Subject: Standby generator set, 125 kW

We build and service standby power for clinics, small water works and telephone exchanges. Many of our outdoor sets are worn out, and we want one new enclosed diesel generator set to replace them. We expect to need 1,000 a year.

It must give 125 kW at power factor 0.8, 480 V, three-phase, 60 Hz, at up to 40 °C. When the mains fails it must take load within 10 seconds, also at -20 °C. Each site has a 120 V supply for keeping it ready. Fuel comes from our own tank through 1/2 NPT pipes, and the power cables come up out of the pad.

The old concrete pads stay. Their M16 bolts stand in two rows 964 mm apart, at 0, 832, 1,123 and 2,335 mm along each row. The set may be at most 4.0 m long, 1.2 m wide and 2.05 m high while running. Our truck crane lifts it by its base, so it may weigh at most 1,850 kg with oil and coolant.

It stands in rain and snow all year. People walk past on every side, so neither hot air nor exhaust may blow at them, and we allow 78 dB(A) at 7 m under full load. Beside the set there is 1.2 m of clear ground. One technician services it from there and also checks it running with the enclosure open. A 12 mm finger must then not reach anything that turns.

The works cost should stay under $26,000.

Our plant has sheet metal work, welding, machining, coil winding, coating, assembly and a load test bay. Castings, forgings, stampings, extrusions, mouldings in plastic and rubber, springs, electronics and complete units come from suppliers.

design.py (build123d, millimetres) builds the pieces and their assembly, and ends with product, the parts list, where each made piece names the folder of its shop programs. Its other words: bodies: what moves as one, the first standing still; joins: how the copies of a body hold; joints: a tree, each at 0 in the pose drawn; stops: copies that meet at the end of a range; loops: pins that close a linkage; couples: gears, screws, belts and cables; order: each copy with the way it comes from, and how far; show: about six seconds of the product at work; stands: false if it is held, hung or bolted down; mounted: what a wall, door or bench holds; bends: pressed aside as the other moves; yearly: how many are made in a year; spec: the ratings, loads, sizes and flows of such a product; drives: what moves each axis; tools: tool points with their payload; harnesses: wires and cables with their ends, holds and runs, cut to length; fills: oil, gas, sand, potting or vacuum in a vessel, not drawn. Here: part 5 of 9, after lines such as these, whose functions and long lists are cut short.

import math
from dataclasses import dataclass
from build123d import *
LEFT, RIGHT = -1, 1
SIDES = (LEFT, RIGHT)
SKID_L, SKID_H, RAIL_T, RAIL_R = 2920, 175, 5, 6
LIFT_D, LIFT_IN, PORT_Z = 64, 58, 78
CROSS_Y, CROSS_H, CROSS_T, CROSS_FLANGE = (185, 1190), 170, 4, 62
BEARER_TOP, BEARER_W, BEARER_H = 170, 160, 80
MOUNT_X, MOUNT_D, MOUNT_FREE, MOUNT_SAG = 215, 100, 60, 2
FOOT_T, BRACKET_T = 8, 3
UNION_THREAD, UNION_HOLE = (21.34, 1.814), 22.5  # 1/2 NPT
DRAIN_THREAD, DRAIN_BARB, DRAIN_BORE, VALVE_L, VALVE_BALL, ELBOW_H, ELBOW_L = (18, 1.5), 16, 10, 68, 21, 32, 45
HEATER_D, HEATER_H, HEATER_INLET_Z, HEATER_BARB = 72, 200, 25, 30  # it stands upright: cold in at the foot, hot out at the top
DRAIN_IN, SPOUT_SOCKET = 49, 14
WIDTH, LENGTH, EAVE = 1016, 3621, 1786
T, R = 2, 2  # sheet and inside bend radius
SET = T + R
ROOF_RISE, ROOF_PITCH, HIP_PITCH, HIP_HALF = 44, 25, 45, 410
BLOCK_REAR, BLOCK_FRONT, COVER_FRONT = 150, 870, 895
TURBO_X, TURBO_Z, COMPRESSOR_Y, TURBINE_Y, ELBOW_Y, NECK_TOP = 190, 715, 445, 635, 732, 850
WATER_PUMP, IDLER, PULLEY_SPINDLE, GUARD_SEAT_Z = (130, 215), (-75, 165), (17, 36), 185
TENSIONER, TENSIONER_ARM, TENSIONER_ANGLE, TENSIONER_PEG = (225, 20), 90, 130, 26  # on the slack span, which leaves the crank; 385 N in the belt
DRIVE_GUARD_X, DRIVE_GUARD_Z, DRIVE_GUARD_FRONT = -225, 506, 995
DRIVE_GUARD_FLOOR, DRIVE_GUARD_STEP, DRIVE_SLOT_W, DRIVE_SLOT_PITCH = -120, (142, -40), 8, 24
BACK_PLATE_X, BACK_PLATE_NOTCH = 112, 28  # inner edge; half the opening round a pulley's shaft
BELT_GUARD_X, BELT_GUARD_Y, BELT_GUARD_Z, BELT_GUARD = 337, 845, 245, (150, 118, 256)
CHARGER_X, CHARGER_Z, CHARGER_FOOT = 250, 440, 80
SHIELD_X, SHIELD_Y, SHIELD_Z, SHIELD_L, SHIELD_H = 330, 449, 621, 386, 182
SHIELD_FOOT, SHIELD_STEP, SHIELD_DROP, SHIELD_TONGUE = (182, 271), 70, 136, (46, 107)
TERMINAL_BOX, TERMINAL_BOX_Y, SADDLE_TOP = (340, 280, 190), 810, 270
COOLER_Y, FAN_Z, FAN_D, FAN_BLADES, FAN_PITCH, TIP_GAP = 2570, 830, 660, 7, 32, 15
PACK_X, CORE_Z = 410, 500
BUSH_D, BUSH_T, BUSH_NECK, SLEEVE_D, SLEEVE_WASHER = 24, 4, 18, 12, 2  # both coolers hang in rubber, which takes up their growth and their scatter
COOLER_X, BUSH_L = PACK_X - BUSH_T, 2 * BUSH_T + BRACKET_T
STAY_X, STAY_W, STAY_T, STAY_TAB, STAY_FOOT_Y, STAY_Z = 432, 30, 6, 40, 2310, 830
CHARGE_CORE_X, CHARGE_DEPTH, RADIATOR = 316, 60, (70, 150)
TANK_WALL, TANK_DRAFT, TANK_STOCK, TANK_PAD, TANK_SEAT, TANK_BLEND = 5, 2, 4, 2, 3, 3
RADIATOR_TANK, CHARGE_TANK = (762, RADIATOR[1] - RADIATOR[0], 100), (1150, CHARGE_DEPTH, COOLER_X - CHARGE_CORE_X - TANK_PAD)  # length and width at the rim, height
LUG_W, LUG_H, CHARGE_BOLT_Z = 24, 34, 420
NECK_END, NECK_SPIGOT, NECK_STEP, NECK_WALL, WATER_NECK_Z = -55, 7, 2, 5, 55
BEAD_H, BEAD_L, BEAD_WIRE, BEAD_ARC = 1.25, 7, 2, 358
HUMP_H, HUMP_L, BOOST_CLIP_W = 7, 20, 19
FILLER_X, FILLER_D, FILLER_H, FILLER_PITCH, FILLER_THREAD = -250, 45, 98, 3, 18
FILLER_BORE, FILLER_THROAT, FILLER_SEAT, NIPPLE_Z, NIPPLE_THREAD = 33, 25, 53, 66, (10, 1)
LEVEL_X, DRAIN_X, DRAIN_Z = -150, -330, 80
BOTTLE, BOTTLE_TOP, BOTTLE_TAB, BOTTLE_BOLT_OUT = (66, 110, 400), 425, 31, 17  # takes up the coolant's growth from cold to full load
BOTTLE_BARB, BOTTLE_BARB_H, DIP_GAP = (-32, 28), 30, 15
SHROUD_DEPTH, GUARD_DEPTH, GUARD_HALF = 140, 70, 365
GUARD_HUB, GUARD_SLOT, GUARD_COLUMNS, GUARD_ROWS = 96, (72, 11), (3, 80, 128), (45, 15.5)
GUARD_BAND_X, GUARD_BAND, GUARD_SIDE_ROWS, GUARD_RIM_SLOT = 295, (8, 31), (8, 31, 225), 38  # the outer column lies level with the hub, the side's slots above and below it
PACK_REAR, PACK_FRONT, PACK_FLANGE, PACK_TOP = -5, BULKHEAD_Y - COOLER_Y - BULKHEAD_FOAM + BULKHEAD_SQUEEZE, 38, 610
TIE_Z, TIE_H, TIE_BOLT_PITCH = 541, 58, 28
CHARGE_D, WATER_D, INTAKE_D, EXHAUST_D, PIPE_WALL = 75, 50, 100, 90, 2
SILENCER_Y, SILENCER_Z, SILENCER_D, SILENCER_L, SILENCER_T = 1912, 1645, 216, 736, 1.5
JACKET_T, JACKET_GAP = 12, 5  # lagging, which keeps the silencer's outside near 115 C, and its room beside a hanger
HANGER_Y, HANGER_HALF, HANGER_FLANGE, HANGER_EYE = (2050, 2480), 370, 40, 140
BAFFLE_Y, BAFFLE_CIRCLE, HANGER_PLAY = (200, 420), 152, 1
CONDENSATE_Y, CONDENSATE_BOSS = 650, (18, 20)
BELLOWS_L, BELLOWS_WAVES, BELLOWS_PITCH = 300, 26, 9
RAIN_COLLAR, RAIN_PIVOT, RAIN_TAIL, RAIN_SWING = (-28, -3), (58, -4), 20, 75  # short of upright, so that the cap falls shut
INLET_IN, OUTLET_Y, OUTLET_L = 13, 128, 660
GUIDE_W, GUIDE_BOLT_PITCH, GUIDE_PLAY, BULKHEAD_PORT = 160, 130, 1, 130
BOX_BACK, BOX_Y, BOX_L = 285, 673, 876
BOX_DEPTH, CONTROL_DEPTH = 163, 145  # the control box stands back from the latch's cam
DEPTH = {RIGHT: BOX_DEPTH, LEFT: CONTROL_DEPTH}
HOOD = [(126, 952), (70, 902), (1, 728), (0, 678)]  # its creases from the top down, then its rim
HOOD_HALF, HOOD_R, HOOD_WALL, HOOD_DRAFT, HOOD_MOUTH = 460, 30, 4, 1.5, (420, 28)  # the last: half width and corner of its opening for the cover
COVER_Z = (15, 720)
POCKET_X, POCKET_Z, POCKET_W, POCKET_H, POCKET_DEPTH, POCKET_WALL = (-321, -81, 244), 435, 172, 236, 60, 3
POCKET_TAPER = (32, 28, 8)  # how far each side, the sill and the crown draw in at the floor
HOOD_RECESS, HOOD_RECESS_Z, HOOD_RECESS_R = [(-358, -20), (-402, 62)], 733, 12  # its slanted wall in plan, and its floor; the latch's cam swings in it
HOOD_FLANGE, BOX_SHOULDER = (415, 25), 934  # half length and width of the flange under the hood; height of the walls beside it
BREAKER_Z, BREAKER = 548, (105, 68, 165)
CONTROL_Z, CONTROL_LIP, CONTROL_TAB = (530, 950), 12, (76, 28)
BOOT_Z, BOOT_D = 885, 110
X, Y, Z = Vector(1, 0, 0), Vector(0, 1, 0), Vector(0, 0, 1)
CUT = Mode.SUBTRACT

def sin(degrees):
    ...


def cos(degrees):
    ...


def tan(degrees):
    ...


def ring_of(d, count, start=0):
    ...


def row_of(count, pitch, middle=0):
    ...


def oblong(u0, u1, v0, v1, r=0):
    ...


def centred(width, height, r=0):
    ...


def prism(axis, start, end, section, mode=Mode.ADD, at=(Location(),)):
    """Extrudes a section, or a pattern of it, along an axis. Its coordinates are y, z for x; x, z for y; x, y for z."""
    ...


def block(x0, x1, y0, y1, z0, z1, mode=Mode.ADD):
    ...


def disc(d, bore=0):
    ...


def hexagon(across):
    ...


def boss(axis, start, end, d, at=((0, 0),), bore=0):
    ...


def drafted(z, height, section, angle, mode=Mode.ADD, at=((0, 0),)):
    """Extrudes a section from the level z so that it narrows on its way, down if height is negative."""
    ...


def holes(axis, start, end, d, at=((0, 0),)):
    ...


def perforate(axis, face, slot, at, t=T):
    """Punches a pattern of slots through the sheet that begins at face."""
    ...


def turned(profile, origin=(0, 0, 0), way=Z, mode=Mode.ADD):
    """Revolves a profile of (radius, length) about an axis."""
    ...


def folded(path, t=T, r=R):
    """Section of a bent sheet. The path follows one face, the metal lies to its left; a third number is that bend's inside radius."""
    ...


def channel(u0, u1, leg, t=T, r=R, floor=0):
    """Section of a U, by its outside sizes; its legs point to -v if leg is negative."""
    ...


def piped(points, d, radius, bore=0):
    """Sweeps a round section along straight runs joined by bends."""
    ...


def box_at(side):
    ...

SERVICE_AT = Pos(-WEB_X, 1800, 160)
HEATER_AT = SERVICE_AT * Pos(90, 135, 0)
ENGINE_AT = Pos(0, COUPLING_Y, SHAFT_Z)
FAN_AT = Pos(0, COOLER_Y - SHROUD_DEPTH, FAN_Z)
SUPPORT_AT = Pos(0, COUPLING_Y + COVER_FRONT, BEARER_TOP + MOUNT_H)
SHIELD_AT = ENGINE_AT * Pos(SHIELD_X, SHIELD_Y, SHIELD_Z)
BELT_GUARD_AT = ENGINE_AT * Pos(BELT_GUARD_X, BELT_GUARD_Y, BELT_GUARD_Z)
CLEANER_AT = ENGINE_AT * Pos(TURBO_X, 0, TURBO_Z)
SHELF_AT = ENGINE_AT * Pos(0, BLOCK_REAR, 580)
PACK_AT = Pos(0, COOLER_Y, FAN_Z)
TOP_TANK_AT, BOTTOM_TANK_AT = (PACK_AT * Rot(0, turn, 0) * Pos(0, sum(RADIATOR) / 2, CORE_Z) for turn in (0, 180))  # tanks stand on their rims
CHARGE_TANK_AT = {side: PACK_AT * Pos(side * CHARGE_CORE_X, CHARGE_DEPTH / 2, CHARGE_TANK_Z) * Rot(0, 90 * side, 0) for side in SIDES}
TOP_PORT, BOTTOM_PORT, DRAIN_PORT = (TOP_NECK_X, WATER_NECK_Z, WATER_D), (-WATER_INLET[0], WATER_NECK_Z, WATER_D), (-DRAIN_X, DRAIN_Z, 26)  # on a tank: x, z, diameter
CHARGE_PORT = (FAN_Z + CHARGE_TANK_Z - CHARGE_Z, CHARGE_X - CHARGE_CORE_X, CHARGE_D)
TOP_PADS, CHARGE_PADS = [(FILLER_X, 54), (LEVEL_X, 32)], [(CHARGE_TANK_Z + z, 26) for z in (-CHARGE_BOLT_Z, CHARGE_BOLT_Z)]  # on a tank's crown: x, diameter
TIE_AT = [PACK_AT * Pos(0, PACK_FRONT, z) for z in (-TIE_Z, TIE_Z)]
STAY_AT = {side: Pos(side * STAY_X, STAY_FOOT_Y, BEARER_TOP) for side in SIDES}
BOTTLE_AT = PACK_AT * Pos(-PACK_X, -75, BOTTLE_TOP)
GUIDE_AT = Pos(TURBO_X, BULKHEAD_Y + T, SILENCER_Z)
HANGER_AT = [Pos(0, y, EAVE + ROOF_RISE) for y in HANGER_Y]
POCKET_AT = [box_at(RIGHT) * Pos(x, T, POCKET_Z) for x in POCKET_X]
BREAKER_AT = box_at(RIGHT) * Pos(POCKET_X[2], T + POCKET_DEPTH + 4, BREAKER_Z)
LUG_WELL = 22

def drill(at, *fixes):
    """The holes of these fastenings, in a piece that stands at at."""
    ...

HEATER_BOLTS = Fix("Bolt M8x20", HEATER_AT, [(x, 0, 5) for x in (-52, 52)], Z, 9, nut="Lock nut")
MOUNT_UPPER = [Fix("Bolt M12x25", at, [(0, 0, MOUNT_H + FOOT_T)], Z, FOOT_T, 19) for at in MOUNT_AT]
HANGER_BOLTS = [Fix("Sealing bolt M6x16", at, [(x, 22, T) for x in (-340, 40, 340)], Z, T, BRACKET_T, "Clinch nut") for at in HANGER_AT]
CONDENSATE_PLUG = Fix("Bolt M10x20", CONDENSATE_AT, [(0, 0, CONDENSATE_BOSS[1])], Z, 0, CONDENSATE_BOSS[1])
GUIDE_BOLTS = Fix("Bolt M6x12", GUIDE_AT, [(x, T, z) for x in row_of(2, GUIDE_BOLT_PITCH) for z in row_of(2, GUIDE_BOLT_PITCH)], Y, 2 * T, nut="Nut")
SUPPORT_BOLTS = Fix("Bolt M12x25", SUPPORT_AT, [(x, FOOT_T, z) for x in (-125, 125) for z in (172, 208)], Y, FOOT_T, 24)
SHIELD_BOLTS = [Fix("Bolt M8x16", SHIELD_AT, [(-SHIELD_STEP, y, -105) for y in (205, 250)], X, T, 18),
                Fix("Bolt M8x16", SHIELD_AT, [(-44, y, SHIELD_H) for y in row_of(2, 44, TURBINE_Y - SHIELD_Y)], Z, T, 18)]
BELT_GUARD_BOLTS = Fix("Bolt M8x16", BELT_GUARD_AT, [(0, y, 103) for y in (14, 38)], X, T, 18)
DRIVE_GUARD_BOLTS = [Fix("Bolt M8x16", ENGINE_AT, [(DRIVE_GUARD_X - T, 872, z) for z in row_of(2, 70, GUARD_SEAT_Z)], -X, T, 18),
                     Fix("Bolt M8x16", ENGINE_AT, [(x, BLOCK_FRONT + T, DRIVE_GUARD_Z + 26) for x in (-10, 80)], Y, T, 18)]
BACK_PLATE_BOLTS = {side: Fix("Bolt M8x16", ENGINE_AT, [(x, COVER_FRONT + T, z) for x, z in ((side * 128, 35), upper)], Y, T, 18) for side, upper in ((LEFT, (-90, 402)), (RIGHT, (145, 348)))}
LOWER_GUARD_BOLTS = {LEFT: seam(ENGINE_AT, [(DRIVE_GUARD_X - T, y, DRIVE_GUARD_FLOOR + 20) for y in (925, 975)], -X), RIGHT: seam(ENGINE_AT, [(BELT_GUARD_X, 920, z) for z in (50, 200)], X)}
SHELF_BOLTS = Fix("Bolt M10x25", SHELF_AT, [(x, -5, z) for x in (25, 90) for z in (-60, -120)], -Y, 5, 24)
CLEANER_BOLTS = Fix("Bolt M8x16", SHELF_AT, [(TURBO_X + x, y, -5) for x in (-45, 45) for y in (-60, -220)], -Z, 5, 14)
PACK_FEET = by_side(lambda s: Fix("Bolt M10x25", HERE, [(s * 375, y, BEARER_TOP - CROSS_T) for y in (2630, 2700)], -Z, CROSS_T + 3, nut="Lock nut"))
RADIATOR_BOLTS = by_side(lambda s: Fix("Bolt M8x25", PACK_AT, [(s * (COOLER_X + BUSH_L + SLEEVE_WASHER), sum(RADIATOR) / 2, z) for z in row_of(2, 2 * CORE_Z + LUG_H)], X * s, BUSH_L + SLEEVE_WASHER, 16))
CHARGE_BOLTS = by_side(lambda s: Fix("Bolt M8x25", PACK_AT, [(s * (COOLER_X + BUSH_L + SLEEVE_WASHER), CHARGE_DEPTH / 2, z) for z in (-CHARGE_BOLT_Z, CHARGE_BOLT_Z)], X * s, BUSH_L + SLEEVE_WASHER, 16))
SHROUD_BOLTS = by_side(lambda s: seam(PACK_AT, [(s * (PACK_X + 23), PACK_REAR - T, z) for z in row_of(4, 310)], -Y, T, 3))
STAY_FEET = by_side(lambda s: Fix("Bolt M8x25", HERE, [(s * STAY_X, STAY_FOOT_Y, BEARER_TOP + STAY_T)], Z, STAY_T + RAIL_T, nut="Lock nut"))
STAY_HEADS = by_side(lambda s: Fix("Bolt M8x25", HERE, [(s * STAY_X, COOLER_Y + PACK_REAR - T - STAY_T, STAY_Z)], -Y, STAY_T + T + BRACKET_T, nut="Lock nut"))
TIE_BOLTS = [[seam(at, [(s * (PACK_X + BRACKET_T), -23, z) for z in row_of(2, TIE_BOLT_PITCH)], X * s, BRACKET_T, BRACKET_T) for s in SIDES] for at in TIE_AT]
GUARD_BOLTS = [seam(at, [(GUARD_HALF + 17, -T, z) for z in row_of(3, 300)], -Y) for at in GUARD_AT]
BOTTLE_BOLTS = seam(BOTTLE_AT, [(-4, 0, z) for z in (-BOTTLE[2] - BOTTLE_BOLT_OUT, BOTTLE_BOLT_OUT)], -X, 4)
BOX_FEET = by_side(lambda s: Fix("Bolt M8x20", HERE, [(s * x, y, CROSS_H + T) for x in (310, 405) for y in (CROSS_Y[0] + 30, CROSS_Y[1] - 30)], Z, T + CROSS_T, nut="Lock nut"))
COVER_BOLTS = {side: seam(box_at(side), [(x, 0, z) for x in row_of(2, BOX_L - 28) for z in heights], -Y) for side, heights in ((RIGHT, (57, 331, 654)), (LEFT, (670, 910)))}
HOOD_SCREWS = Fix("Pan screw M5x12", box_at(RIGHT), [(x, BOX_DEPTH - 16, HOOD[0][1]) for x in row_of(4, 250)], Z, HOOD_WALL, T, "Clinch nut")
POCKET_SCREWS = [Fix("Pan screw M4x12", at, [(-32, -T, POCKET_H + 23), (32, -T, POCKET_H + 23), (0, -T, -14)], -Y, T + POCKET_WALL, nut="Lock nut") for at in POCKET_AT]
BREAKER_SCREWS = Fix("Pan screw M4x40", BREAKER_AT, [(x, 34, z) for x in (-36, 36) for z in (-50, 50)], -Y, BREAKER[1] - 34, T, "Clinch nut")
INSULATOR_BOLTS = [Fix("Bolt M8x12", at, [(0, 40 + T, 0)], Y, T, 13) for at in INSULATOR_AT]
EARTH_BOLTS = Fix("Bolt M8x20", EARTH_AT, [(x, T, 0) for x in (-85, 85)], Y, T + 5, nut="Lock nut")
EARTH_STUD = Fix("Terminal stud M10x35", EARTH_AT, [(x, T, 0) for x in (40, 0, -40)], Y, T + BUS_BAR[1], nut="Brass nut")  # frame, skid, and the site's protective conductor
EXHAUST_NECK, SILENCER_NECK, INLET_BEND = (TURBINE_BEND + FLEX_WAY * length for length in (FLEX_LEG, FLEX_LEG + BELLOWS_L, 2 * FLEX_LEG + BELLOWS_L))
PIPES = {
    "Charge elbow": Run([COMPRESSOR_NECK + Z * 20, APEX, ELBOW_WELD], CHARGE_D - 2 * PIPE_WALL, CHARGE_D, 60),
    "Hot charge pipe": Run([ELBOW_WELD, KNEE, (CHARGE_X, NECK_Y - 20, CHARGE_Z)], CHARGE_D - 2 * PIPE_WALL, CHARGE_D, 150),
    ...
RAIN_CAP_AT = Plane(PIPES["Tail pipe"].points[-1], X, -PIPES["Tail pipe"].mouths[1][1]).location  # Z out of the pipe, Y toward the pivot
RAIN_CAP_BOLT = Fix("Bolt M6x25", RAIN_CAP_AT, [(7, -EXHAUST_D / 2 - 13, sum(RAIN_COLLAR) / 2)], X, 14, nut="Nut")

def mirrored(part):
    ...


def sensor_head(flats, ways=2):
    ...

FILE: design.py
def make_engine_support():
    half = MOUNT_X + MOUNT_D / 2
    with BuildPart() as p:
        prism("x", -half, half, folded([(0, 228), (0, 0), (100, 0)], FOOT_T, 12))
        edge = [(half, 0), (half, 55, 15), (148, 95, 30), (148, 228, 12), (70, 228, 12), (50, 195, 12)]
        prism("y", 0, 100, [*edge, *[(-x, *rest) for x, *rest in edge[::-1]]], Mode.INTERSECT)
        drill(SUPPORT_AT, SUPPORT_BOLTS, *MOUNT_UPPER[2:])
    return p.part


def make_heat_shield():
    with BuildPart() as p:
        prism("y", 0, SHIELD_L, folded([(0, SET), (0, SHIELD_H), (-60, SHIELD_H)]))
        prism("y", *SHIELD_FOOT, folded([(-SHIELD_STEP, -SHIELD_DROP), (-SHIELD_STEP, 0), (0, 0), (0, 12)]))
        prism("z", *SHIELD_TONGUE, folded([(0, SHIELD_L - 10), (0, SHIELD_L + SET), (-20, SHIELD_L + SET), (-20, SHIELD_L + 80)]))
        drill(SHIELD_AT, *SHIELD_BOLTS)
    return p.part


def make_belt_guard():
    width, length, height = BELT_GUARD
    with BuildPart() as p:
        prism("z", 0, height, folded([(0, 0), (0, length), (-width, length)]))
        drill(BELT_GUARD_AT, BELT_GUARD_BOLTS)
    return p.part


def make_drive_guard():  # over the belt's left side and top
    x, z, rear = DRIVE_GUARD_X, DRIVE_GUARD_Z, COVER_FRONT + 5
    with BuildPart() as p:
        prism("y", rear, DRIVE_GUARD_FRONT, folded([(x, DRIVE_GUARD_FLOOR), (x, z), (BELT_GUARD_X, z)]))
        prism("x", x - T, x, [(rear, 60), (rear, 310), (855, 250, 10), (855, 120, 10)])
        prism("x", -30, 100, folded([(BLOCK_FRONT, z + 42), (BLOCK_FRONT, z), (rear, z)]))
        drill(ENGINE_AT, *DRIVE_GUARD_BOLTS, LOWER_GUARD_BOLTS[LEFT])
        perforate("x", x - T, centred(65, DRIVE_SLOT_W), [((rear + DRIVE_GUARD_FRONT) / 2, v) for v in row_of(23, DRIVE_SLOT_PITCH, 202)])
    return p.part


def make_lower_guard():  # under the damper and up the belt's right side
    left, right, floor, (step_x, step_z) = DRIVE_GUARD_X + T, BELT_GUARD_X - T, DRIVE_GUARD_FLOOR, DRIVE_GUARD_STEP
    front, top = DRIVE_GUARD_FRONT, DRIVE_GUARD_Z - 2
    with BuildPart() as p:
        prism("y", COVER_FRONT + FOOT_T + 2, front, folded([(right, BELT_GUARD_Z - 2), (right, step_z), (step_x, step_z), (step_x, floor), (left, floor), (left, floor + 36)]))
        block(right, right + T, BELT_GUARD_Y + BELT_GUARD[1] + 3, front, 0, top)
        prism("x", left + 8, step_x - 8, folded([(front - 10, floor - T), (front + SET, floor - T), (front + SET, step_z)]))
        prism("z", step_z + 8, top, folded([(right + T, front - 10), (right + T, front + SET), (right - 22, front + SET)]))
        drill(ENGINE_AT, *LOWER_GUARD_BOLTS.values())
    return p.part


def make_guard_back_left():  # closes the belt's room toward the engine
    outer, inner, top, ledge, n = DRIVE_GUARD_X + 1, -BACK_PLATE_X, DRIVE_GUARD_Z - 1, DRIVE_GUARD_STEP[1], BACK_PLATE_NOTCH
    over_support, over_hub = [(-150, DRIVE_GUARD_FLOOR), (-150, ledge), (inner, ledge)], [(inner, 384), (-70, 384), (-50, CHARGER_Z - n + 1)]
    notch = [(CHARGER_X - n, CHARGER_Z - n + 1), (CHARGER_X - n, CHARGER_Z + n, 20), (CHARGER_X - 1, CHARGER_Z + n)]
    with BuildPart() as p:
        prism("y", COVER_FRONT, COVER_FRONT + T, [(outer, DRIVE_GUARD_FLOOR, SET), *over_support, *over_hub, *notch, (CHARGER_X - 1, top), (outer, top, SET)])
        drill(ENGINE_AT, BACK_PLATE_BOLTS[LEFT])
    return p.part


def make_guard_back_right():
    wall_x, inner, top, ledge, n = BELT_GUARD_X - T, BACK_PLATE_X, DRIVE_GUARD_Z - 1, DRIVE_GUARD_STEP[1], BACK_PLATE_NOTCH
    notch = [(inner, CHARGER_Z - n), (CHARGER_X + n, CHARGER_Z - n, 20), (CHARGER_X + n, CHARGER_Z + n, 20), (CHARGER_X + 1, CHARGER_Z + n)]
    with BuildPart() as p:
        prism("y", COVER_FRONT, COVER_FRONT + T, [(inner, ledge, SET), *notch, (CHARGER_X + 1, top), (wall_x - SET, top, SET), (wall_x - SET, ledge, SET)])
        prism("y", COVER_FRONT, COVER_FRONT + T, oblong(-2 * n, n, -n, n, 20), CUT, [WATER_PUMP])
        holes("y", COVER_FRONT, COVER_FRONT + T, 80, [TENSIONER])
        prism("z", 20, 230, folded([(wall_x - 10, COVER_FRONT), (wall_x, COVER_FRONT), (wall_x, COVER_FRONT + 40)]))
        drill(ENGINE_AT, BACK_PLATE_BOLTS[RIGHT], LOWER_GUARD_BOLTS[RIGHT])
    return p.part


def make_cleaner_bracket():
    with BuildPart() as p:
        prism("x", 0, 260, folded([(0, -145), (0, 0), (-245, 0)], RAIL_T, RAIL_R))
        prism("y", -RAIL_T, 0, [(115, -145), (260, -145), (260, -35)], CUT)
        prism("z", -RAIL_T, 0, [(0, -35), (0, -245), (120, -245)], CUT)
        drill(SHELF_AT, SHELF_BOLTS, CLEANER_BOLTS)
    return p.part


def make_air_cleaner():
    foot = SHELF_AT.position.Z - CLEANER_AT.position.Z
    with BuildPart() as p:
        turned([(0, -190), (116, -190, 18), (120, -130), (126, -130), (126, -112), (120, -112), (120, 160, 18), (INTAKE_D / 2, 160), (INTAKE_D / 2, 210), (45, 210), (45, 100), (0, 100)], way=Y)
        for y in (BLOCK_REAR - 60, BLOCK_REAR - 220):
            block(-60, 60, y - 15, y + 15, foot, -90)
        boss("x", -165, -90, 110, [(20, 20)], 100)  # inlet
        drill(CLEANER_AT, CLEANER_BOLTS)
    return p.part


def make_coolant_heater():
    r, inlet = HEATER_D / 2, [(0, HEATER_INLET_Z)]
    with BuildPart() as p:
        turned([(0, 0), (r, 0), (r, HEATER_H, 12), (0, HEATER_H)])
        prism("z", 0, 5, oblong(-64, 64, -22, 22, 8))
        boss("y", 0, r + HEATER_BARB, 16, inlet)
        boss("z", HEATER_H, HEATER_H + HEATER_BARB, 16)
        holes("z", 12, HEATER_H - 10, HEATER_D - 10)
        holes("y", 0, r + HEATER_BARB, 12, inlet)
        holes("z", 12, HEATER_H + HEATER_BARB, 12)
        drill(HEATER_AT, HEATER_BOLTS)
    return p.part


def make_union(barb_d):  # 1/2 NPT below, hose barb above
    with BuildPart() as p:
        prism("z", 0, 12, hexagon(30))
        boss("z", -28, 0, UNION_THREAD[0])
        boss("z", 12, 40, barb_d)
        holes("z", -28, 40, barb_d - 3)
    return p.part


def make_union_nut():
    with BuildPart() as p:
        prism("z", -8, 0, hexagon(30))
        holes("z", -8, 0, UNION_THREAD[0])
    return p.part


def barb(d, end):
    """Profile of a hose barb, up to its tip at end."""
    return [(d / 2, end - 5), (d / 2 + 0.6, end - 5), (d / 2 - 0.4, end)]


def make_drain_elbow():  # 1/2 NPT below
    with BuildPart() as p:
        prism("z", 0, 12, hexagon(30))
        boss("z", -28, 0, UNION_THREAD[0])
        turned([(0, 12), (11, 12), (11, ELBOW_H + 13, 3), (0, ELBOW_H + 13)])
        turned([(0, 0), (DRAIN_BARB / 2, 0), *barb(DRAIN_BARB, ELBOW_L), (0, ELBOW_L)], (0, 0, ELBOW_H), X)
        holes("z", -28, ELBOW_H + 8, 14)
        holes("x", 0, ELBOW_L, 12, [(0, ELBOW_H)])
    return p.part


def make_drain_spout():  # leads from under an elbow out through the rail's port
    drop, reach = PORT_Z - SERVICE_AT.position.Z, DRAIN_IN + RAIL_T + 10
    with BuildPart() as p:
        piped([(0, 0, -32), (0, 0, drop), (-reach, 0, drop)], 18, 36, 14)
        prism("z", -34, SPOUT_SOCKET - 28, hexagon(27))  # swivel nut
        holes("z", -28, 0, UNION_THREAD[0])
        holes("z", -36, 0, 15)
    return p.part


def make_drain_valve():
    r, plug = DRAIN_THREAD[0] / 2, [(0, VALVE_BALL)]
    with BuildPart() as p:
        prism("z", 0, 2 * VALVE_BALL, oblong(-12, 12, -12, 12, 3))
        turned([(0, -10), (r, -10), (r, 0), (DRAIN_BARB / 2, 0), *barb(DRAIN_BARB, VALVE_L), (0, VALVE_L)])
        prism("x", 12, 15, oblong(5, 9, -9, -5), at=plug)  # quarter-turn stop
        holes("z", -10, VALVE_L, DRAIN_BORE)
        holes("x", -8, 8, 17.04, plug)
        holes("x", 8, 12, 8.04, plug)
    return p.part


def make_drain_valve_lever():  # with the plug, shut
    plug = [(0, VALVE_BALL)]
    with BuildPart() as p:
        boss("x", -7.98, 7.98, 17, plug)
        boss("x", 0, 17, 8, plug)
        prism("x", 12.1, 15, oblong(-14, 55, -5, 5, 2), at=plug)
        holes("y", -9, 9, DRAIN_BORE, plug)
    return p.part


# ---------------------------------------------------------------- cooling pack
def make_radiator_core():
    y0, y1 = RADIATOR
    tubes = [(x, 0) for x in row_of(46, 16)]
    with BuildPart() as p:
        for end in (-1, 1):
            block(-COOLER_X, COOLER_X, y0 - 4, y1 + 4, end * (CORE_Z - 3), end * CORE_Z)
            prism("z", -CORE_Z, CORE_Z, folded([(end * COOLER_X, y1 - 8), (end * 374, y1 - 8), (end * 374, y0 + 8), (end * COOLER_X, y0 + 8)][::end]))  # side channel
        prism("z", -CORE_Z, CORE_Z, oblong(-3, 3, y0 + 8, y1 - 8), at=tubes)
        prism("z", -CORE_Z, CORE_Z, oblong(-2, 2, y0 + 9, y1 - 9), CUT, tubes)
    return p.part


def trough(size, inset=0):
    """A tank's outside, or with inset the room in it, down to the parting under its rim."""
    x, y, height = size[0] / 2 - inset, size[1] / 2 - inset, size[2] - inset
    with BuildPart() as p:
        drafted(-TANK_STOCK, height + TANK_STOCK, oblong(-x, x, -y, y), TANK_DRAFT)
        fillet([edge for edge in p.edges() if edge.center().Z > 0], 9 - inset)
    return p.part


def port_pad(port):
    """Outline of the seat round a port; it runs down to the parting, so that the pattern draws."""
    x, z, d = port
    r, height = d / 2 + 4.5, z + TANK_STOCK
    foot = r / cos(TANK_DRAFT) + height * tan(TANK_DRAFT)
    with BuildSketch() as sketch:
        with BuildLine():
            crown = CenterArc((x, height), r, TANK_DRAFT, 180 - 2 * TANK_DRAFT)
            Polyline(crown @ 1, (x - foot, 0), (x + foot, 0), crown @ 0)
        make_face()
    return sketch.sketch


def blend(casting):
    """Rounds the inside corner between the last feature and the wall that it stands on."""
    fillet([edge for edge in casting.edges(Select.NEW) if edge.center().Z > 0], TANK_BLEND)


def tank_casting(size, ports, pads=(), lugs=False, bosses=0):
    """A tank as it is cast: seats for ports on its side, pads on its crown with bosses under them, a lug at each end."""
    length, width, height = size
    seat = Pos(0, -width / 2 - TANK_SEAT - TANK_STOCK, -TANK_STOCK) * Rot(90 - TANK_DRAFT / 2, 0, 0)
    with BuildPart() as p:
        add(trough(size))
        for port in ports:
            extrude(seat * port_pad(port), amount=20, dir=Y)
            blend(p)
        for x, d in pads:
            drafted(height - TANK_WALL, TANK_WALL + TANK_PAD + TANK_STOCK, disc(d), TANK_DRAFT, at=[(x, 0)])
            blend(p)
        if lugs:
            drafted(-TANK_STOCK, LUG_H + TANK_STOCK, oblong(-COOLER_X - TANK_STOCK, COOLER_X + TANK_STOCK, -LUG_W / 2, LUG_W / 2, 3), TANK_DRAFT)
            blend(p)
        add(trough(size, TANK_WALL), mode=CUT)
        for x, d in pads if bosses else ():
            turned([(0, 1), (d / 2 + 3, 1), (d / 2 + 3, 0), (d / 2 - 2, 0, 4), (d / 2 - 3, -bosses, 4), (0, -bosses)], (x, 0, height - TANK_WALL))
    return p.part


def top_tank_casting():
    return tank_casting(RADIATOR_TANK, [TOP_PORT], TOP_PADS, lugs=True)


def bottom_tank_casting():
    return tank_casting(RADIATOR_TANK, [BOTTOM_PORT, DRAIN_PORT], lugs=True)


def charge_tank_casting():
    return tank_casting(CHARGE_TANK, [CHARGE_PORT], CHARGE_PADS, bosses=21)


def machine_tank(size, reach, port):
    """Takes the stock off rim, seats, pads and lugs, and bores the port for its neck."""
    (_, width, height), (x, z, d) = size, port
    block(-reach, reach, -width / 2 - TANK_SEAT, width, 0, height + TANK_PAD, Mode.INTERSECT)
    holes("y", -width, 14 - width / 2, d - 2 * NECK_STEP, [(x, z)])

def make_radiator_top_tank():
    crown = RADIATOR_TANK[2]
    with BuildPart() as p:
        add(top_tank_casting())
        machine_tank(RADIATOR_TANK, COOLER_X, TOP_PORT)
        for x, d in ((FILLER_X, FILLER_D - 2 * NECK_STEP), (LEVEL_X, DRAIN_THREAD[0])):
            holes("z", crown - TANK_WALL, crown + TANK_PAD, d, [(x, 0)])
        drill(TOP_TANK_AT, *RADIATOR_BOLTS.values())
    return p.part


def make_radiator_bottom_tank():
    with BuildPart() as p:
        add(bottom_tank_casting())
        machine_tank(RADIATOR_TANK, COOLER_X, BOTTOM_PORT)
        holes("y", -RADIATOR_TANK[1], 0, DRAIN_THREAD[0], [DRAIN_PORT[:2]])
        drill(BOTTOM_TANK_AT, *RADIATOR_BOLTS.values())
    return p.part


def spigot(d):
    """Profile of a neck's foot, which has 0.2 of play in its tank."""
    r = d / 2 - NECK_STEP - 0.1
    return [(r - 0.5, -NECK_SPIGOT), (r, 0.5 - NECK_SPIGOT), (r, 0), (d / 2, 0)]


def hose_bead(d, length):
    return [(d / 2, length - BEAD_L), (d / 2 + BEAD_H, length - 4), (d / 2 + BEAD_H, length - 3), (d / 2 - 0.5, length)]


WATER_NECK_L, CHARGE_NECK_L = RADIATOR[0] - TANK_SEAT - NECK_END, -TANK_SEAT - NECK_END


def hose_neck(d, length):
    with BuildPart() as p:
        turned([(d / 2 - NECK_WALL, -NECK_SPIGOT), *spigot(d), *hose_bead(d, length), (d / 2 - NECK_WALL, length)])
    return p.part


def make_water_neck():
    return hose_neck(WATER_D, WATER_NECK_L)


def make_charge_neck():
    return hose_neck(CHARGE_D, CHARGE_NECK_L)


def make_filler_neck():  # the cap's valve seats under the overflow port
    r = FILLER_D / 2
    with BuildPart() as p:
        turned([(FILLER_THROAT / 2, -NECK_SPIGOT), *spigot(FILLER_D), (r, FILLER_H - 2), (r - 2, FILLER_H), (FILLER_BORE / 2, FILLER_H),
                (FILLER_BORE / 2, FILLER_SEAT), (FILLER_THROAT / 2, FILLER_SEAT)])
        holes("x", -r, 0, NIPPLE_THREAD[0], [(0, NIPPLE_Z)])
    return p.part


def make_overflow_nipple():
    with BuildPart() as p:
        turned([(0, -6), (NIPPLE_THREAD[0] / 2, -6), *barb(10, 30), (0, 30)])
        prism("z", 0, 6, hexagon(14))
        holes("z", -6, 30, 6)
    return p.part


def make_level_switch():
    with BuildPart() as p:
        turned([(0, -45), (4, -45, 2), (4, -9), (DRAIN_THREAD[0] / 2, -9), (DRAIN_THREAD[0] / 2, 0), (0, 0)])
        sensor_head(27)
    return p.part


def make_radiator_cap():
    r, seat = FILLER_D / 2, FILLER_SEAT - FILLER_H
    with BuildPart() as p:
        turned([(0, seat), (15, seat), (15, seat + 4), (9, seat + 4), (9, 0), (r, 0), (r, -14), (29, -14), (29, 8, 4), (0, 8)])
        prism("z", 2, 8, oblong(-40, 40, -10, 10, 6))
    return p.part


def make_charge_cooler_core():
    tubes = [(0, z) for z in row_of(41, 24)]
    with BuildPart() as p:
        for side in SIDES:
            block(side * (CHARGE_CORE_X - 3), side * CHARGE_CORE_X, -1, CHARGE_DEPTH + 4, -CORE_Z - 2, CHARGE_TANK[0] - CORE_Z + 4)
            block(-CHARGE_CORE_X, CHARGE_CORE_X, -1, CHARGE_DEPTH + 4, side * CORE_Z, side * (CORE_Z + 2))  # side plate
        prism("x", -CHARGE_CORE_X, CHARGE_CORE_X, oblong(6, CHARGE_DEPTH - 6, -6.5, 6.5), at=tubes)
        prism("x", -CHARGE_CORE_X, CHARGE_CORE_X, oblong(7, CHARGE_DEPTH - 7, -5.5, 5.5), CUT, tubes)
    return p.part


def make_charge_tank_right():
    with BuildPart() as p:
        add(charge_tank_casting())
        machine_tank(CHARGE_TANK, CHARGE_TANK[0], CHARGE_PORT)
        drill(CHARGE_TANK_AT[RIGHT], CHARGE_BOLTS[RIGHT])
    return p.part


def make_charge_tank_left():
    return mirrored(make_charge_tank_right())


def make_cooler_post_right():
    foot, edge = BEARER_TOP - FAN_Z, PACK_X + PACK_FLANGE
    with BuildPart() as p:
        prism("z", foot + 14, PACK_TOP, folded([(edge, PACK_FRONT), (PACK_X, PACK_FRONT), (PACK_X, PACK_REAR), (edge, PACK_REAR)], BRACKET_T, BRACKET_T))
        prism("y", 30, PACK_FRONT - 9, folded([(345, foot), (PACK_X + BRACKET_T, foot), (PACK_X + BRACKET_T, foot + 20)], BRACKET_T, BRACKET_T))
        holes("x", PACK_X, PACK_X + BRACKET_T, BUSH_NECK, [point[1:] for fix in (RADIATOR_BOLTS, CHARGE_BOLTS) for point in fix[RIGHT].points])
        drill(PACK_AT, *[fix[RIGHT] for fix in (PACK_FEET, STAY_HEADS, SHROUD_BOLTS)], *[right for _, right in TIE_BOLTS])
    return p.part


def make_cooler_post_left():
    return mirrored(make_cooler_post_right())


def make_cooler_stay():  # braces a post to the engine's bearer
    face, top = COOLER_Y + PACK_REAR - T - STAY_FOOT_Y, STAY_Z - BEARER_TOP
    end, knee = STAY_W / 2, STAY_TAB - STAY_W / 2
    with BuildPart() as p:
        prism("x", -STAY_W / 2, STAY_W / 2, folded([(-end, 0), (knee, 0), (face, top - knee), (face, top + end)], STAY_T, RAIL_R))
        drill(STAY_AT[RIGHT], STAY_FEET[RIGHT], STAY_HEADS[RIGHT])
    return p.part


def make_cooler_bush():  # its tapered lip is pushed through the post
    bore, neck, rim = SLEEVE_D / 2, BUSH_NECK / 2, BUSH_D / 2
    with BuildPart() as p:
        turned([(bore, 0), (neck + 1, 0), (neck + 2, BUSH_T), (neck, BUSH_T), (neck, BUSH_L - BUSH_T), (rim, BUSH_L - BUSH_T), (rim, BUSH_L), (bore, BUSH_L)])
    return p.part


def make_bush_sleeve():  # the bolt is tightened on it, so that the rubber stays free
    with BuildPart() as p:
        boss("z", 0, BUSH_L, SLEEVE_D)
        boss("z", BUSH_L, BUSH_L + SLEEVE_WASHER, BUSH_D)
        holes("z", 0, BUSH_L + SLEEVE_WASHER, 8.4)
    return p.part


def make_cooler_tie():  # joins the posts, and with them gives the bulkhead's seal a face all round
    with BuildPart() as p:
        prism("z", -TIE_H / 2, TIE_H / 2, channel(-PACK_X, PACK_X, -PACK_FLANGE, BRACKET_T, BRACKET_T))
        drill(TIE_AT[0], *TIE_BOLTS[0])
    return p.part


def make_fan_shroud():
    depth, edge = SHROUD_DEPTH + PACK_REAR - T, PACK_X + PACK_FLANGE
    with BuildPart() as p:
        prism("z", -CORE_Z, CORE_Z, folded([(-edge, depth), (-PACK_X, depth), (-PACK_X, 0), (PACK_X, 0), (PACK_X, depth), (edge, depth)]))
        prism("x", 5 - PACK_X, PACK_X - 5, folded([(depth + 4, CORE_Z + SET), (0, CORE_Z + SET), (0, -CORE_Z - SET), (depth + 4, -CORE_Z - SET)]))
        holes("y", 0, T, FAN_D + 2 * TIP_GAP)
        drill(FAN_AT, BOTTLE_BOLTS, *GUARD_BOLTS, *SHROUD_BOLTS.values(), *STAY_HEADS.values())
    return p.part


def make_fan_guard():
    half, face, width = GUARD_HALF, -GUARD_DEPTH, GUARD_SLOT[1]
    slots = [(x, z) for x in row_of(*GUARD_COLUMNS) for z in row_of(*GUARD_ROWS) if x > 100 or abs(z) > 65] + [(GUARD_BAND_X, z) for z in row_of(*GUARD_BAND)]
    with BuildPart() as p:
        prism("z", SET - half, half - SET, folded([(1, face), (half, face), (half, -T), (half + 30, -T)]))
        prism("x", 1, half - 5, folded([(-1, half), (face, half), (face, -half), (-1, -half)]))
        holes("y", face, face + T, GUARD_HUB)
        drill(FAN_AT, GUARD_BOLTS[0])
        perforate("x", half - T, centred(GUARD_RIM_SLOT, width), [(face / 2 - 1, end * z) for end in (-1, 1) for z in row_of(*GUARD_SIDE_ROWS)])
        for level in (-half, half - T):
            perforate("z", level, centred(width, GUARD_RIM_SLOT), [(x, face / 2 + 2) for x in row_of(21, GUARD_ROWS[1], half / 2)])
        perforate("y", face, centred(*GUARD_SLOT), slots)
    return p.part


def make_overflow_bottle():
    depth, half, foot = BOTTLE[0], BOTTLE[1] / 2, -BOTTLE[2]
    with BuildPart() as p:
        prism("z", foot, 0, oblong(-depth, 0, -half, half, 14))
        prism("x", -4, 0, oblong(-18, 18, foot - BOTTLE_TAB, BOTTLE_TAB, 8))
        boss("z", 0, 18, 34, [(-36, -28)])
        boss("z", 0, BOTTLE_BARB_H, 10, [BOTTLE_BARB])
        prism("z", foot + 2, -2, oblong(2 - depth, -4, 2 - half, half - 2, 12), CUT)
        boss("z", foot + DIP_GAP, -2, 8, [BOTTLE_BARB])  # dip tube
        holes("z", foot + DIP_GAP, BOTTLE_BARB_H, 6, [BOTTLE_BARB])
        drill(BOTTLE_AT, BOTTLE_BOLTS)
    return p.part


# ---------------------------------------------------------------- pipes, hoses and exhaust
def make_run(run):
    with BuildPart() as p:
        piped([point - run.points[0] for point in run.points], run.d, run.radius, run.bore)
    return p.part


def make_hump_hose(run):  # its hump gives as the engine rocks
    way = run.points[1] - run.points[0]
    middle, r, wall_t = way.length / 2, run.bore / 2, (run.d - run.bore) / 2
    side = lambda r, half: [(r, 0), (r, middle - half, 2), (r + HUMP_H, middle, half / 2), (r, middle + half, 2), (r, way.length)]
    with BuildPart() as p:
        turned([*side(r, HUMP_L / 2 - 1), *side(r + wall_t, HUMP_L / 2 + 2)[::-1]], way=way.normalized())
    return p.part


def make_hot_charge_pipe():
    return make_run(PIPES["Hot charge pipe"])


def make_cold_charge_pipe():
    return make_run(PIPES["Cold charge pipe"])


def make_bead_ring():  # keeps a hose on its pipe under boost; welded on in place of a rolled bead
    with BuildPart() as p:
        revolve(Plane.XZ * Pos((CHARGE_D + BEAD_WIRE) / 2, 0) * disc(BEAD_WIRE), Axis.Z, BEAD_ARC)
    return p.part


def make_tail_pipe():
    return make_run(PIPES["Tail pipe"])


def make_tail_pipe_guide():  # closes the bulkhead round the pipe, which slides in it as it warms
    with BuildPart() as p:
        prism("y", 0, T, centred(GUIDE_W, GUIDE_W, (GUIDE_W - GUIDE_BOLT_PITCH) / 2))
        holes("y", 0, T, EXHAUST_D + GUIDE_PLAY)
        drill(GUIDE_AT, GUIDE_BOLTS)
    return p.part


def make_intake_heat_sleeve():
    with BuildPart() as p:
        turned([(INTAKE_D / 2 + 5, 0), *[(70 - 3 * (k % 2), 8 + 15.5 * k) for k in range(9)], (INTAKE_D / 2 + 5, 140)], way=Y)
    return p.part


def make_hose_clip(d, width=12):
    with BuildPart() as p:
        boss("z", -width / 2, width / 2, d + 1.6, bore=d)
        if d > 40:
            block(d / 2 + 0.3, d / 2 + 8, -7, 7, 1 - width / 2, width / 2 - 1)  # screw housing
        else:
            prism("z", -3, 3, oblong(d / 2 + 0.3, d / 2 + 8, -0.4, 0.4), at=[Rot(0, 0, a) for a in (-25, 25)])  # ears of a spring clip
    return p.part


def make_exhaust_bellows():
    r = EXHAUST_D / 2
    wave = [(r, 0), *[(r + BELLOWS_PITCH * (k % 2), z) for k, z in enumerate(row_of(2 * BELLOWS_WAVES + 1, BELLOWS_PITCH / 2, BELLOWS_L / 2))], (r, BELLOWS_L)]
    with BuildPart() as p:
        turned([*wave, *[(a - 1.5, z) for a, z in wave[::-1]]])
    return p.part


SILENCER_BORE = SILENCER_D - 2 * SILENCER_T
SILENCER_INLET_Y = INLET_BEND.Y - SILENCER_Y
HANGER_SEATS = [y - SILENCER_Y for y in HANGER_Y]


def make_silencer_shell():
    with BuildSketch() as port:  # cut in the flat, so a little wide round the shell
        Ellipse(EXHAUST_D / 2 + 0.5, EXHAUST_D / 2 + 0.05)
    with BuildPart() as p:
        boss("y", 0, SILENCER_L, SILENCER_D, bore=SILENCER_BORE)
        prism("z", -SILENCER_D, 0, port.sketch, CUT, [(0, SILENCER_INLET_Y)])
        holes("z", -SILENCER_D, 0, CONDENSATE_BOSS[0], [(0, CONDENSATE_Y)])
    return p.part


def make_condensate_boss():  # flush with the silencer's floor
    with BuildPart() as p:
        boss("z", 0, CONDENSATE_BOSS[1], CONDENSATE_BOSS[0], bore=CONDENSATE_PLUG.d)
    return p.part


def silencer_jacket(start, end):
    """The lagging between two places along the silencer; it closes round the heads and leaves the pipes and the drain free."""
    with BuildPart() as p:
        turned([(0, -JACKET_T), *[(SILENCER_D / 2 + JACKET_T, y, JACKET_T) for y in (-JACKET_T, SILENCER_L + JACKET_T)], (0, SILENCER_L + JACKET_T)], way=Y)
        holes("y", 0, SILENCER_L, SILENCER_D)
        holes("y", SILENCER_L, SILENCER_L + JACKET_T, EXHAUST_D + 4)
        for y, d in ((SILENCER_INLET_Y, EXHAUST_D + 10), (CONDENSATE_Y, CONDENSATE_BOSS[0] + 8)):
            holes("z", -SILENCER_D, 0, d, [(0, y)])
        prism("y", start, end, centred(2 * SILENCER_D, 2 * SILENCER_D), Mode.INTERSECT)
    return p.part


def make_rear_jacket():
    return silencer_jacket(-JACKET_T, HANGER_SEATS[0] - JACKET_GAP)


def make_middle_jacket():
    return silencer_jacket(HANGER_SEATS[0] + BRACKET_T + JACKET_GAP, HANGER_SEATS[1] - JACKET_GAP)


def make_front_jacket():
    return silencer_jacket(HANGER_SEATS[1] + BRACKET_T + JACKET_GAP, SILENCER_L + JACKET_T)


def silencer_plate(bore=0, ports=(), play=0):
    with BuildPart() as p:
        boss("y", 0, T, SILENCER_BORE - play, bore=bore)
        if ports:
            holes("y", 0, T, 32, ports)
            holes("y", 0, T, 16, [(0, -SILENCER_BORE / 2)])  # lets condensate run to the drain
    return p.part


def make_silencer_rear_head():
    return silencer_plate()


def make_silencer_front_head():
    return silencer_plate(EXHAUST_D)


def make_silencer_baffle():
    return silencer_plate(EXHAUST_D, ring_of(BAFFLE_CIRCLE, 10), play=0.4)


def make_silencer_outlet():  # draws from the rear chamber
    with BuildPart() as p:
        boss("y", 0, OUTLET_L, EXHAUST_D, bore=EXHAUST_D - 2 * PIPE_WALL)
    return p.part


def hanger(play):
    drop, left, right = SILENCER_Z - EAVE - ROOF_RISE, TURBO_X - HANGER_EYE, TURBO_X + HANGER_EYE
    with BuildPart() as p:
        prism("x", -HANGER_HALF, HANGER_HALF, folded([(HANGER_FLANGE, 0), (0, 0), (0, -HANGER_FLANGE)], BRACKET_T, BRACKET_T))
        prism("y", 0, BRACKET_T, [(left - 80, -HANGER_FLANGE), (left, drop), *[(x, drop - HANGER_EYE, SILENCER_D / 2) for x in (left, right)], (right, drop), (HANGER_HALF, -HANGER_FLANGE)])
        holes("y", 0, BRACKET_T, SILENCER_D + play, [(TURBO_X, drop + play / 2)])
        drill(HANGER_AT[0], HANGER_BOLTS[0])
    return p.part


def make_silencer_hanger():  # welded on beside the inlet
    return hanger(0)


def make_sliding_hanger():  # the shell lies in its eye, and grows through it as it warms
    return hanger(HANGER_PLAY)


def make_rain_cap_collar():
    r, (y, z) = EXHAUST_D / 2, RAIN_PIVOT
    with BuildPart() as p:
        boss("z", *RAIN_COLLAR, EXHAUST_D + 2 * T)
        block(-7, 7, -r - 22, -r, *RAIN_COLLAR)
        for side in SIDES:
            prism("x", side * 2.2, side * 4.2, [(r, RAIN_COLLAR[0]), (y + 6, z - 6, 4), (y + 6, z + 6, 4), (y - 6, z + 6), (y - 6, RAIN_COLLAR[1]), (r, RAIN_COLLAR[1])])
        boss("x", -6, 6, 5, [RAIN_PIVOT])
        holes("z", *RAIN_COLLAR, EXHAUST_D)
        block(-1, 1, -r - 22, 0, *RAIN_COLLAR, CUT)
        drill(RAIN_CAP_AT, RAIN_CAP_BOLT)
    return p.part


def make_rain_cap_flap():  # the exhaust lifts it until its tail meets the collar
    (y, z), nose = RAIN_PIVOT, 4
    lean = RAIN_SWING - math.degrees(math.asin((y - EXHAUST_D / 2 - T - nose) / RAIN_TAIL))
    pivot = Vector(RAIN_PIVOT)
    with BuildSketch() as tail:
        SlotCenterPoint(pivot + Vector(sin(lean), -cos(lean)) * RAIN_TAIL / 2, pivot, 2 * nose)
    with BuildPart() as p:
        boss("z", 0, 1.5, EXHAUST_D + 8)
        prism("x", -2, 2, oblong(0, y, 0, 5))
        boss("x", -2, 2, 12, [RAIN_PIVOT])
        prism("x", -2, 2, tail.sketch)
        holes("x", -2, 2, 5.2, [RAIN_PIVOT])
    return p.part


# ---------------------------------------------------------------- breaker box, control box and battery
def box_end(side, way, top, cover):
    """End wall of a box, with the cover's flange and a foot on the cross member; way is 1 at the front."""
    end, half = side * way, BOX_L / 2
    reach = abs((CROSS_Y[1] - 12 if way > 0 else CROSS_Y[0] + 12) - BOX_Y)
    with BuildPart() as p:
        prism("x", end * (half - T), end * half, [(T + SET, SET), (DEPTH[side], SET), *top])
        prism("z", 15, cover - 4, folded([(end * (half - 26), T), (end * half, T), (end * half, 15)][::end]))
        prism("y", 10, DEPTH[side], folded([(end * (half - T), 15), (end * (half - T), 0), (end * reach, 0)][::end]))
        drill(box_at(side), BOX_FEET[side], COVER_BOLTS[side])
    return p.part


BREAKER_END = [(BOX_DEPTH, BOX_SHOULDER), (135, BOX_SHOULDER, 10), (85, 885, 10), (85, COVER_Z[1], 10), (14, COVER_Z[1], SET), (T + SET, HOOD[-1][1])]  # inside the hood, round its recess
CONTROL_END = [(CONTROL_DEPTH, CONTROL_Z[1]), (T + SET, CONTROL_Z[1])]


def make_breaker_box_rear_end():
    return box_end(RIGHT, -1, BREAKER_END, HOOD[-1][1])


def make_breaker_box_front_end():
    return box_end(RIGHT, 1, BREAKER_END, HOOD[-1][1])


def hood_body(wall=0):
    """The hood as a solid, or with wall the room inside it; it is open below and behind."""
    top, rim, lean = HOOD[0][1], HOOD[-1][1], tan(HOOD_DRAFT)
    front = [(2 * BOX_DEPTH, top), *HOOD]
    skin = [corner[:2] for corner in folded(front, wall)[len(front):]]
    half, draw_in = HOOD_HALF - wall, (top - rim) * lean
    mouth, corner = HOOD_RECESS
    plan = [p[:2] for p in folded([(-2 * HOOD_HALF, corner[1]), corner, mouth], wall)[3:]]
    with BuildPart() as recess:
        drafted(HOOD_RECESS_Z - wall, top - rim, [(-2 * HOOD_HALF, mouth[1]), *plan], -HOOD_DRAFT)
        fillet([edge for edge in recess.edges() if edge.center().Y > 0 and edge.center().X > -1.9 * HOOD_HALF and edge.center().Z < top], HOOD_RECESS_R + wall)
    with BuildPart() as p:
        prism("x", -half, half, [(2 * BOX_DEPTH, rim), (skin[0][0], rim), *skin[1:]])
        prism("y", 0, 2 * BOX_DEPTH, [(-half, rim), (half, rim), (half - draw_in, top), (draw_in - half, top)], Mode.INTERSECT)
        fillet([edge for edge in p.edges() if edge.center().Z > rim + 1 and edge.center().Y < 2 * BOX_DEPTH - 1], HOOD_R - wall)
        back = BOX_DEPTH + wall
        prism("x", -HOOD_HALF, HOOD_HALF, [(back + draw_in, rim), (2 * BOX_DEPTH, rim), (2 * BOX_DEPTH, top), (back, top)], CUT)
        add(recess.part, mode=CUT)
        fillet(p.edges(Select.NEW), 1.5 * HOOD_WALL - wall)
    return p.part


def hood_mouth(gap=0):
    """The opening in the hood's front, from its rim up; with gap, the cover's edge in it."""
    (half, r), rim, top = HOOD_MOUTH, HOOD[-1][1] - gap, COVER_Z[1] + 1 - gap
    return [(half + 2 - gap, rim), (half - gap, top, r - gap), (gap - half, top, r - gap), (gap - half - 2, rim)]


def make_breaker_box_hood():
    with BuildPart() as p:
        add(hood_body())
        add(hood_body(HOOD_WALL), mode=CUT)
        prism("y", -1, 2 * HOOD_WALL, hood_mouth(), CUT)
        drill(box_at(RIGHT), HOOD_SCREWS)
    return p.part


def make_breaker_box_wrap():  # its flange carries the hood
    top, (half, flange) = HOOD[0][1] - HOOD_WALL, HOOD_FLANGE
    with BuildPart() as p:
        prism("x", -half, half, folded([(BOX_DEPTH, COVER_Z[0]), (BOX_DEPTH, top), (BOX_DEPTH - flange, top)]))
        block(T - BOX_L / 2, BOX_L / 2 - T, BOX_DEPTH - T, BOX_DEPTH, COVER_Z[0], BOX_SHOULDER)
        holes("y", BOX_DEPTH - T, BOX_DEPTH, BOOT_D, [(TERMINAL_BOX_Y - BOX_Y, BOOT_Z - CROSS_H)])
        drill(box_at(RIGHT), EARTH_BOLTS, EARTH_STUD, HOOD_SCREWS, *INSULATOR_BOLTS)
    return p.part


def arch(depth=0, grow=0):
    """A pocket's section, this far behind its mouth."""
    side, sill, crown = (taper * depth / POCKET_DEPTH - grow * math.hypot(1, taper / POCKET_DEPTH) for taper in POCKET_TAPER)
    r = POCKET_W / 2 - side
    spring = POCKET_H - crown - r
    with BuildSketch() as sketch:
        with BuildLine():
            FilletPolyline((-r, spring), (-r, sill), (r, sill), (r, spring), radius=10 + grow)
            ThreePointArc((r, spring), (0, spring + r), (-r, spring))
        make_face()
    return sketch.sketch


def make_breaker_box_cover():
    half, shoulder = BOX_L / 2, HOOD[-1][1] - 1
    with BuildPart() as p:
        prism("y", 0, T, [(-half, COVER_Z[0], 4), (half, COVER_Z[0], 4), (half, shoulder, 4), *hood_mouth(1), (-half, shoulder, 4)])
        prism("y", 0, T, arch(), CUT, [(x, POCKET_Z) for x in POCKET_X])
        holes("y", 0, T, 10, [(102, 573)])
        drill(box_at(RIGHT), COVER_BOLTS[RIGHT], *POCKET_SCREWS)
    return p.part


def pocket_recess(wall=0):
    with BuildPart() as p:
        loft([Plane.XZ.offset(-depth) * arch(depth, wall).face() for depth in (0, POCKET_DEPTH + wall)], ruled=True)
        fillet(p.faces().sort_by(Axis.Y)[-1].edges(), POCKET_WALL / 2 + wall)
        if not wall:  # centre mark for the window of a further breaker
            turned([(0, 0), (2.5, 0), (1, 1), (0, 1)], (0, POCKET_DEPTH, BREAKER_Z - POCKET_Z), Y)
    return p.part


def make_blank_pocket():
    with BuildPart() as p:
        prism("y", 0, POCKET_WALL, oblong(-POCKET_W / 2 - 4.5, POCKET_W / 2 + 4.5, -26, POCKET_H + 35, 12))
        add(pocket_recess(POCKET_WALL))
        fillet(p.faces().filter_by(Plane.XZ).sort_by(Axis.Y)[-2].inner_wires()[0].edges(), POCKET_WALL / 2)
        add(pocket_recess(), mode=CUT)
        drill(POCKET_AT[0], POCKET_SCREWS[0])
    return p.part


def make_breaker_pocket():
    with BuildPart() as p:
        add(make_blank_pocket())
        prism("y", POCKET_DEPTH, POCKET_DEPTH + POCKET_WALL, oblong(-25, 25, -70, 70, 2), CUT, [(0, BREAKER_Z - POCKET_Z)])
    return p.part


def make_breaker_bracket():
    face, back = BREAKER[1], BOX_DEPTH - 2 * T - (T + POCKET_DEPTH + 4)
    with BuildPart() as p:
        prism("z", -70, 70, folded([(-85, back), (-60, back), (-60, face), (60, face), (60, back), (85, back)]))
        drill(BREAKER_AT, BREAKER_SCREWS)
    return p.part


TOGGLE_Y, TOGGLE_SWING, POLE_PITCH = 22, 30, 35


def toggle_sector(low, high, reach):
    return [(TOGGLE_Y, 0), *[(TOGGLE_Y - reach * cos(a), reach * sin(a)) for a in (low, high)]]


def make_breaker_case():
    w, depth, h = BREAKER
    with BuildPart() as p:
        prism("y", 0, depth, oblong(-w / 2, w / 2, -h / 2, h / 2, 3))
        prism("y", -7, 0, oblong(-24, 24, -69, 69, 2))
        for end in (-1, 1):  # cable lugs in their wells
            holes("z", end * (h / 2 - LUG_WELL), end * h / 2, 20, [(x, 42) for x in row_of(3, POLE_PITCH)])
        prism("x", -8.1, 8.1, toggle_sector(-TOGGLE_SWING / 2 - 8, TOGGLE_SWING / 2 + 8, 50), CUT)
        holes("x", -8.1, 8.1, 20.1, [(TOGGLE_Y, 0)])
        holes("y", 0, 34, 10, [point[::2] for point in BREAKER_SCREWS.points])
        boss("y", -9, -7, 9, [(12, -52)])  # trip button
        drill(BREAKER_AT, BREAKER_SCREWS)
    return p.part
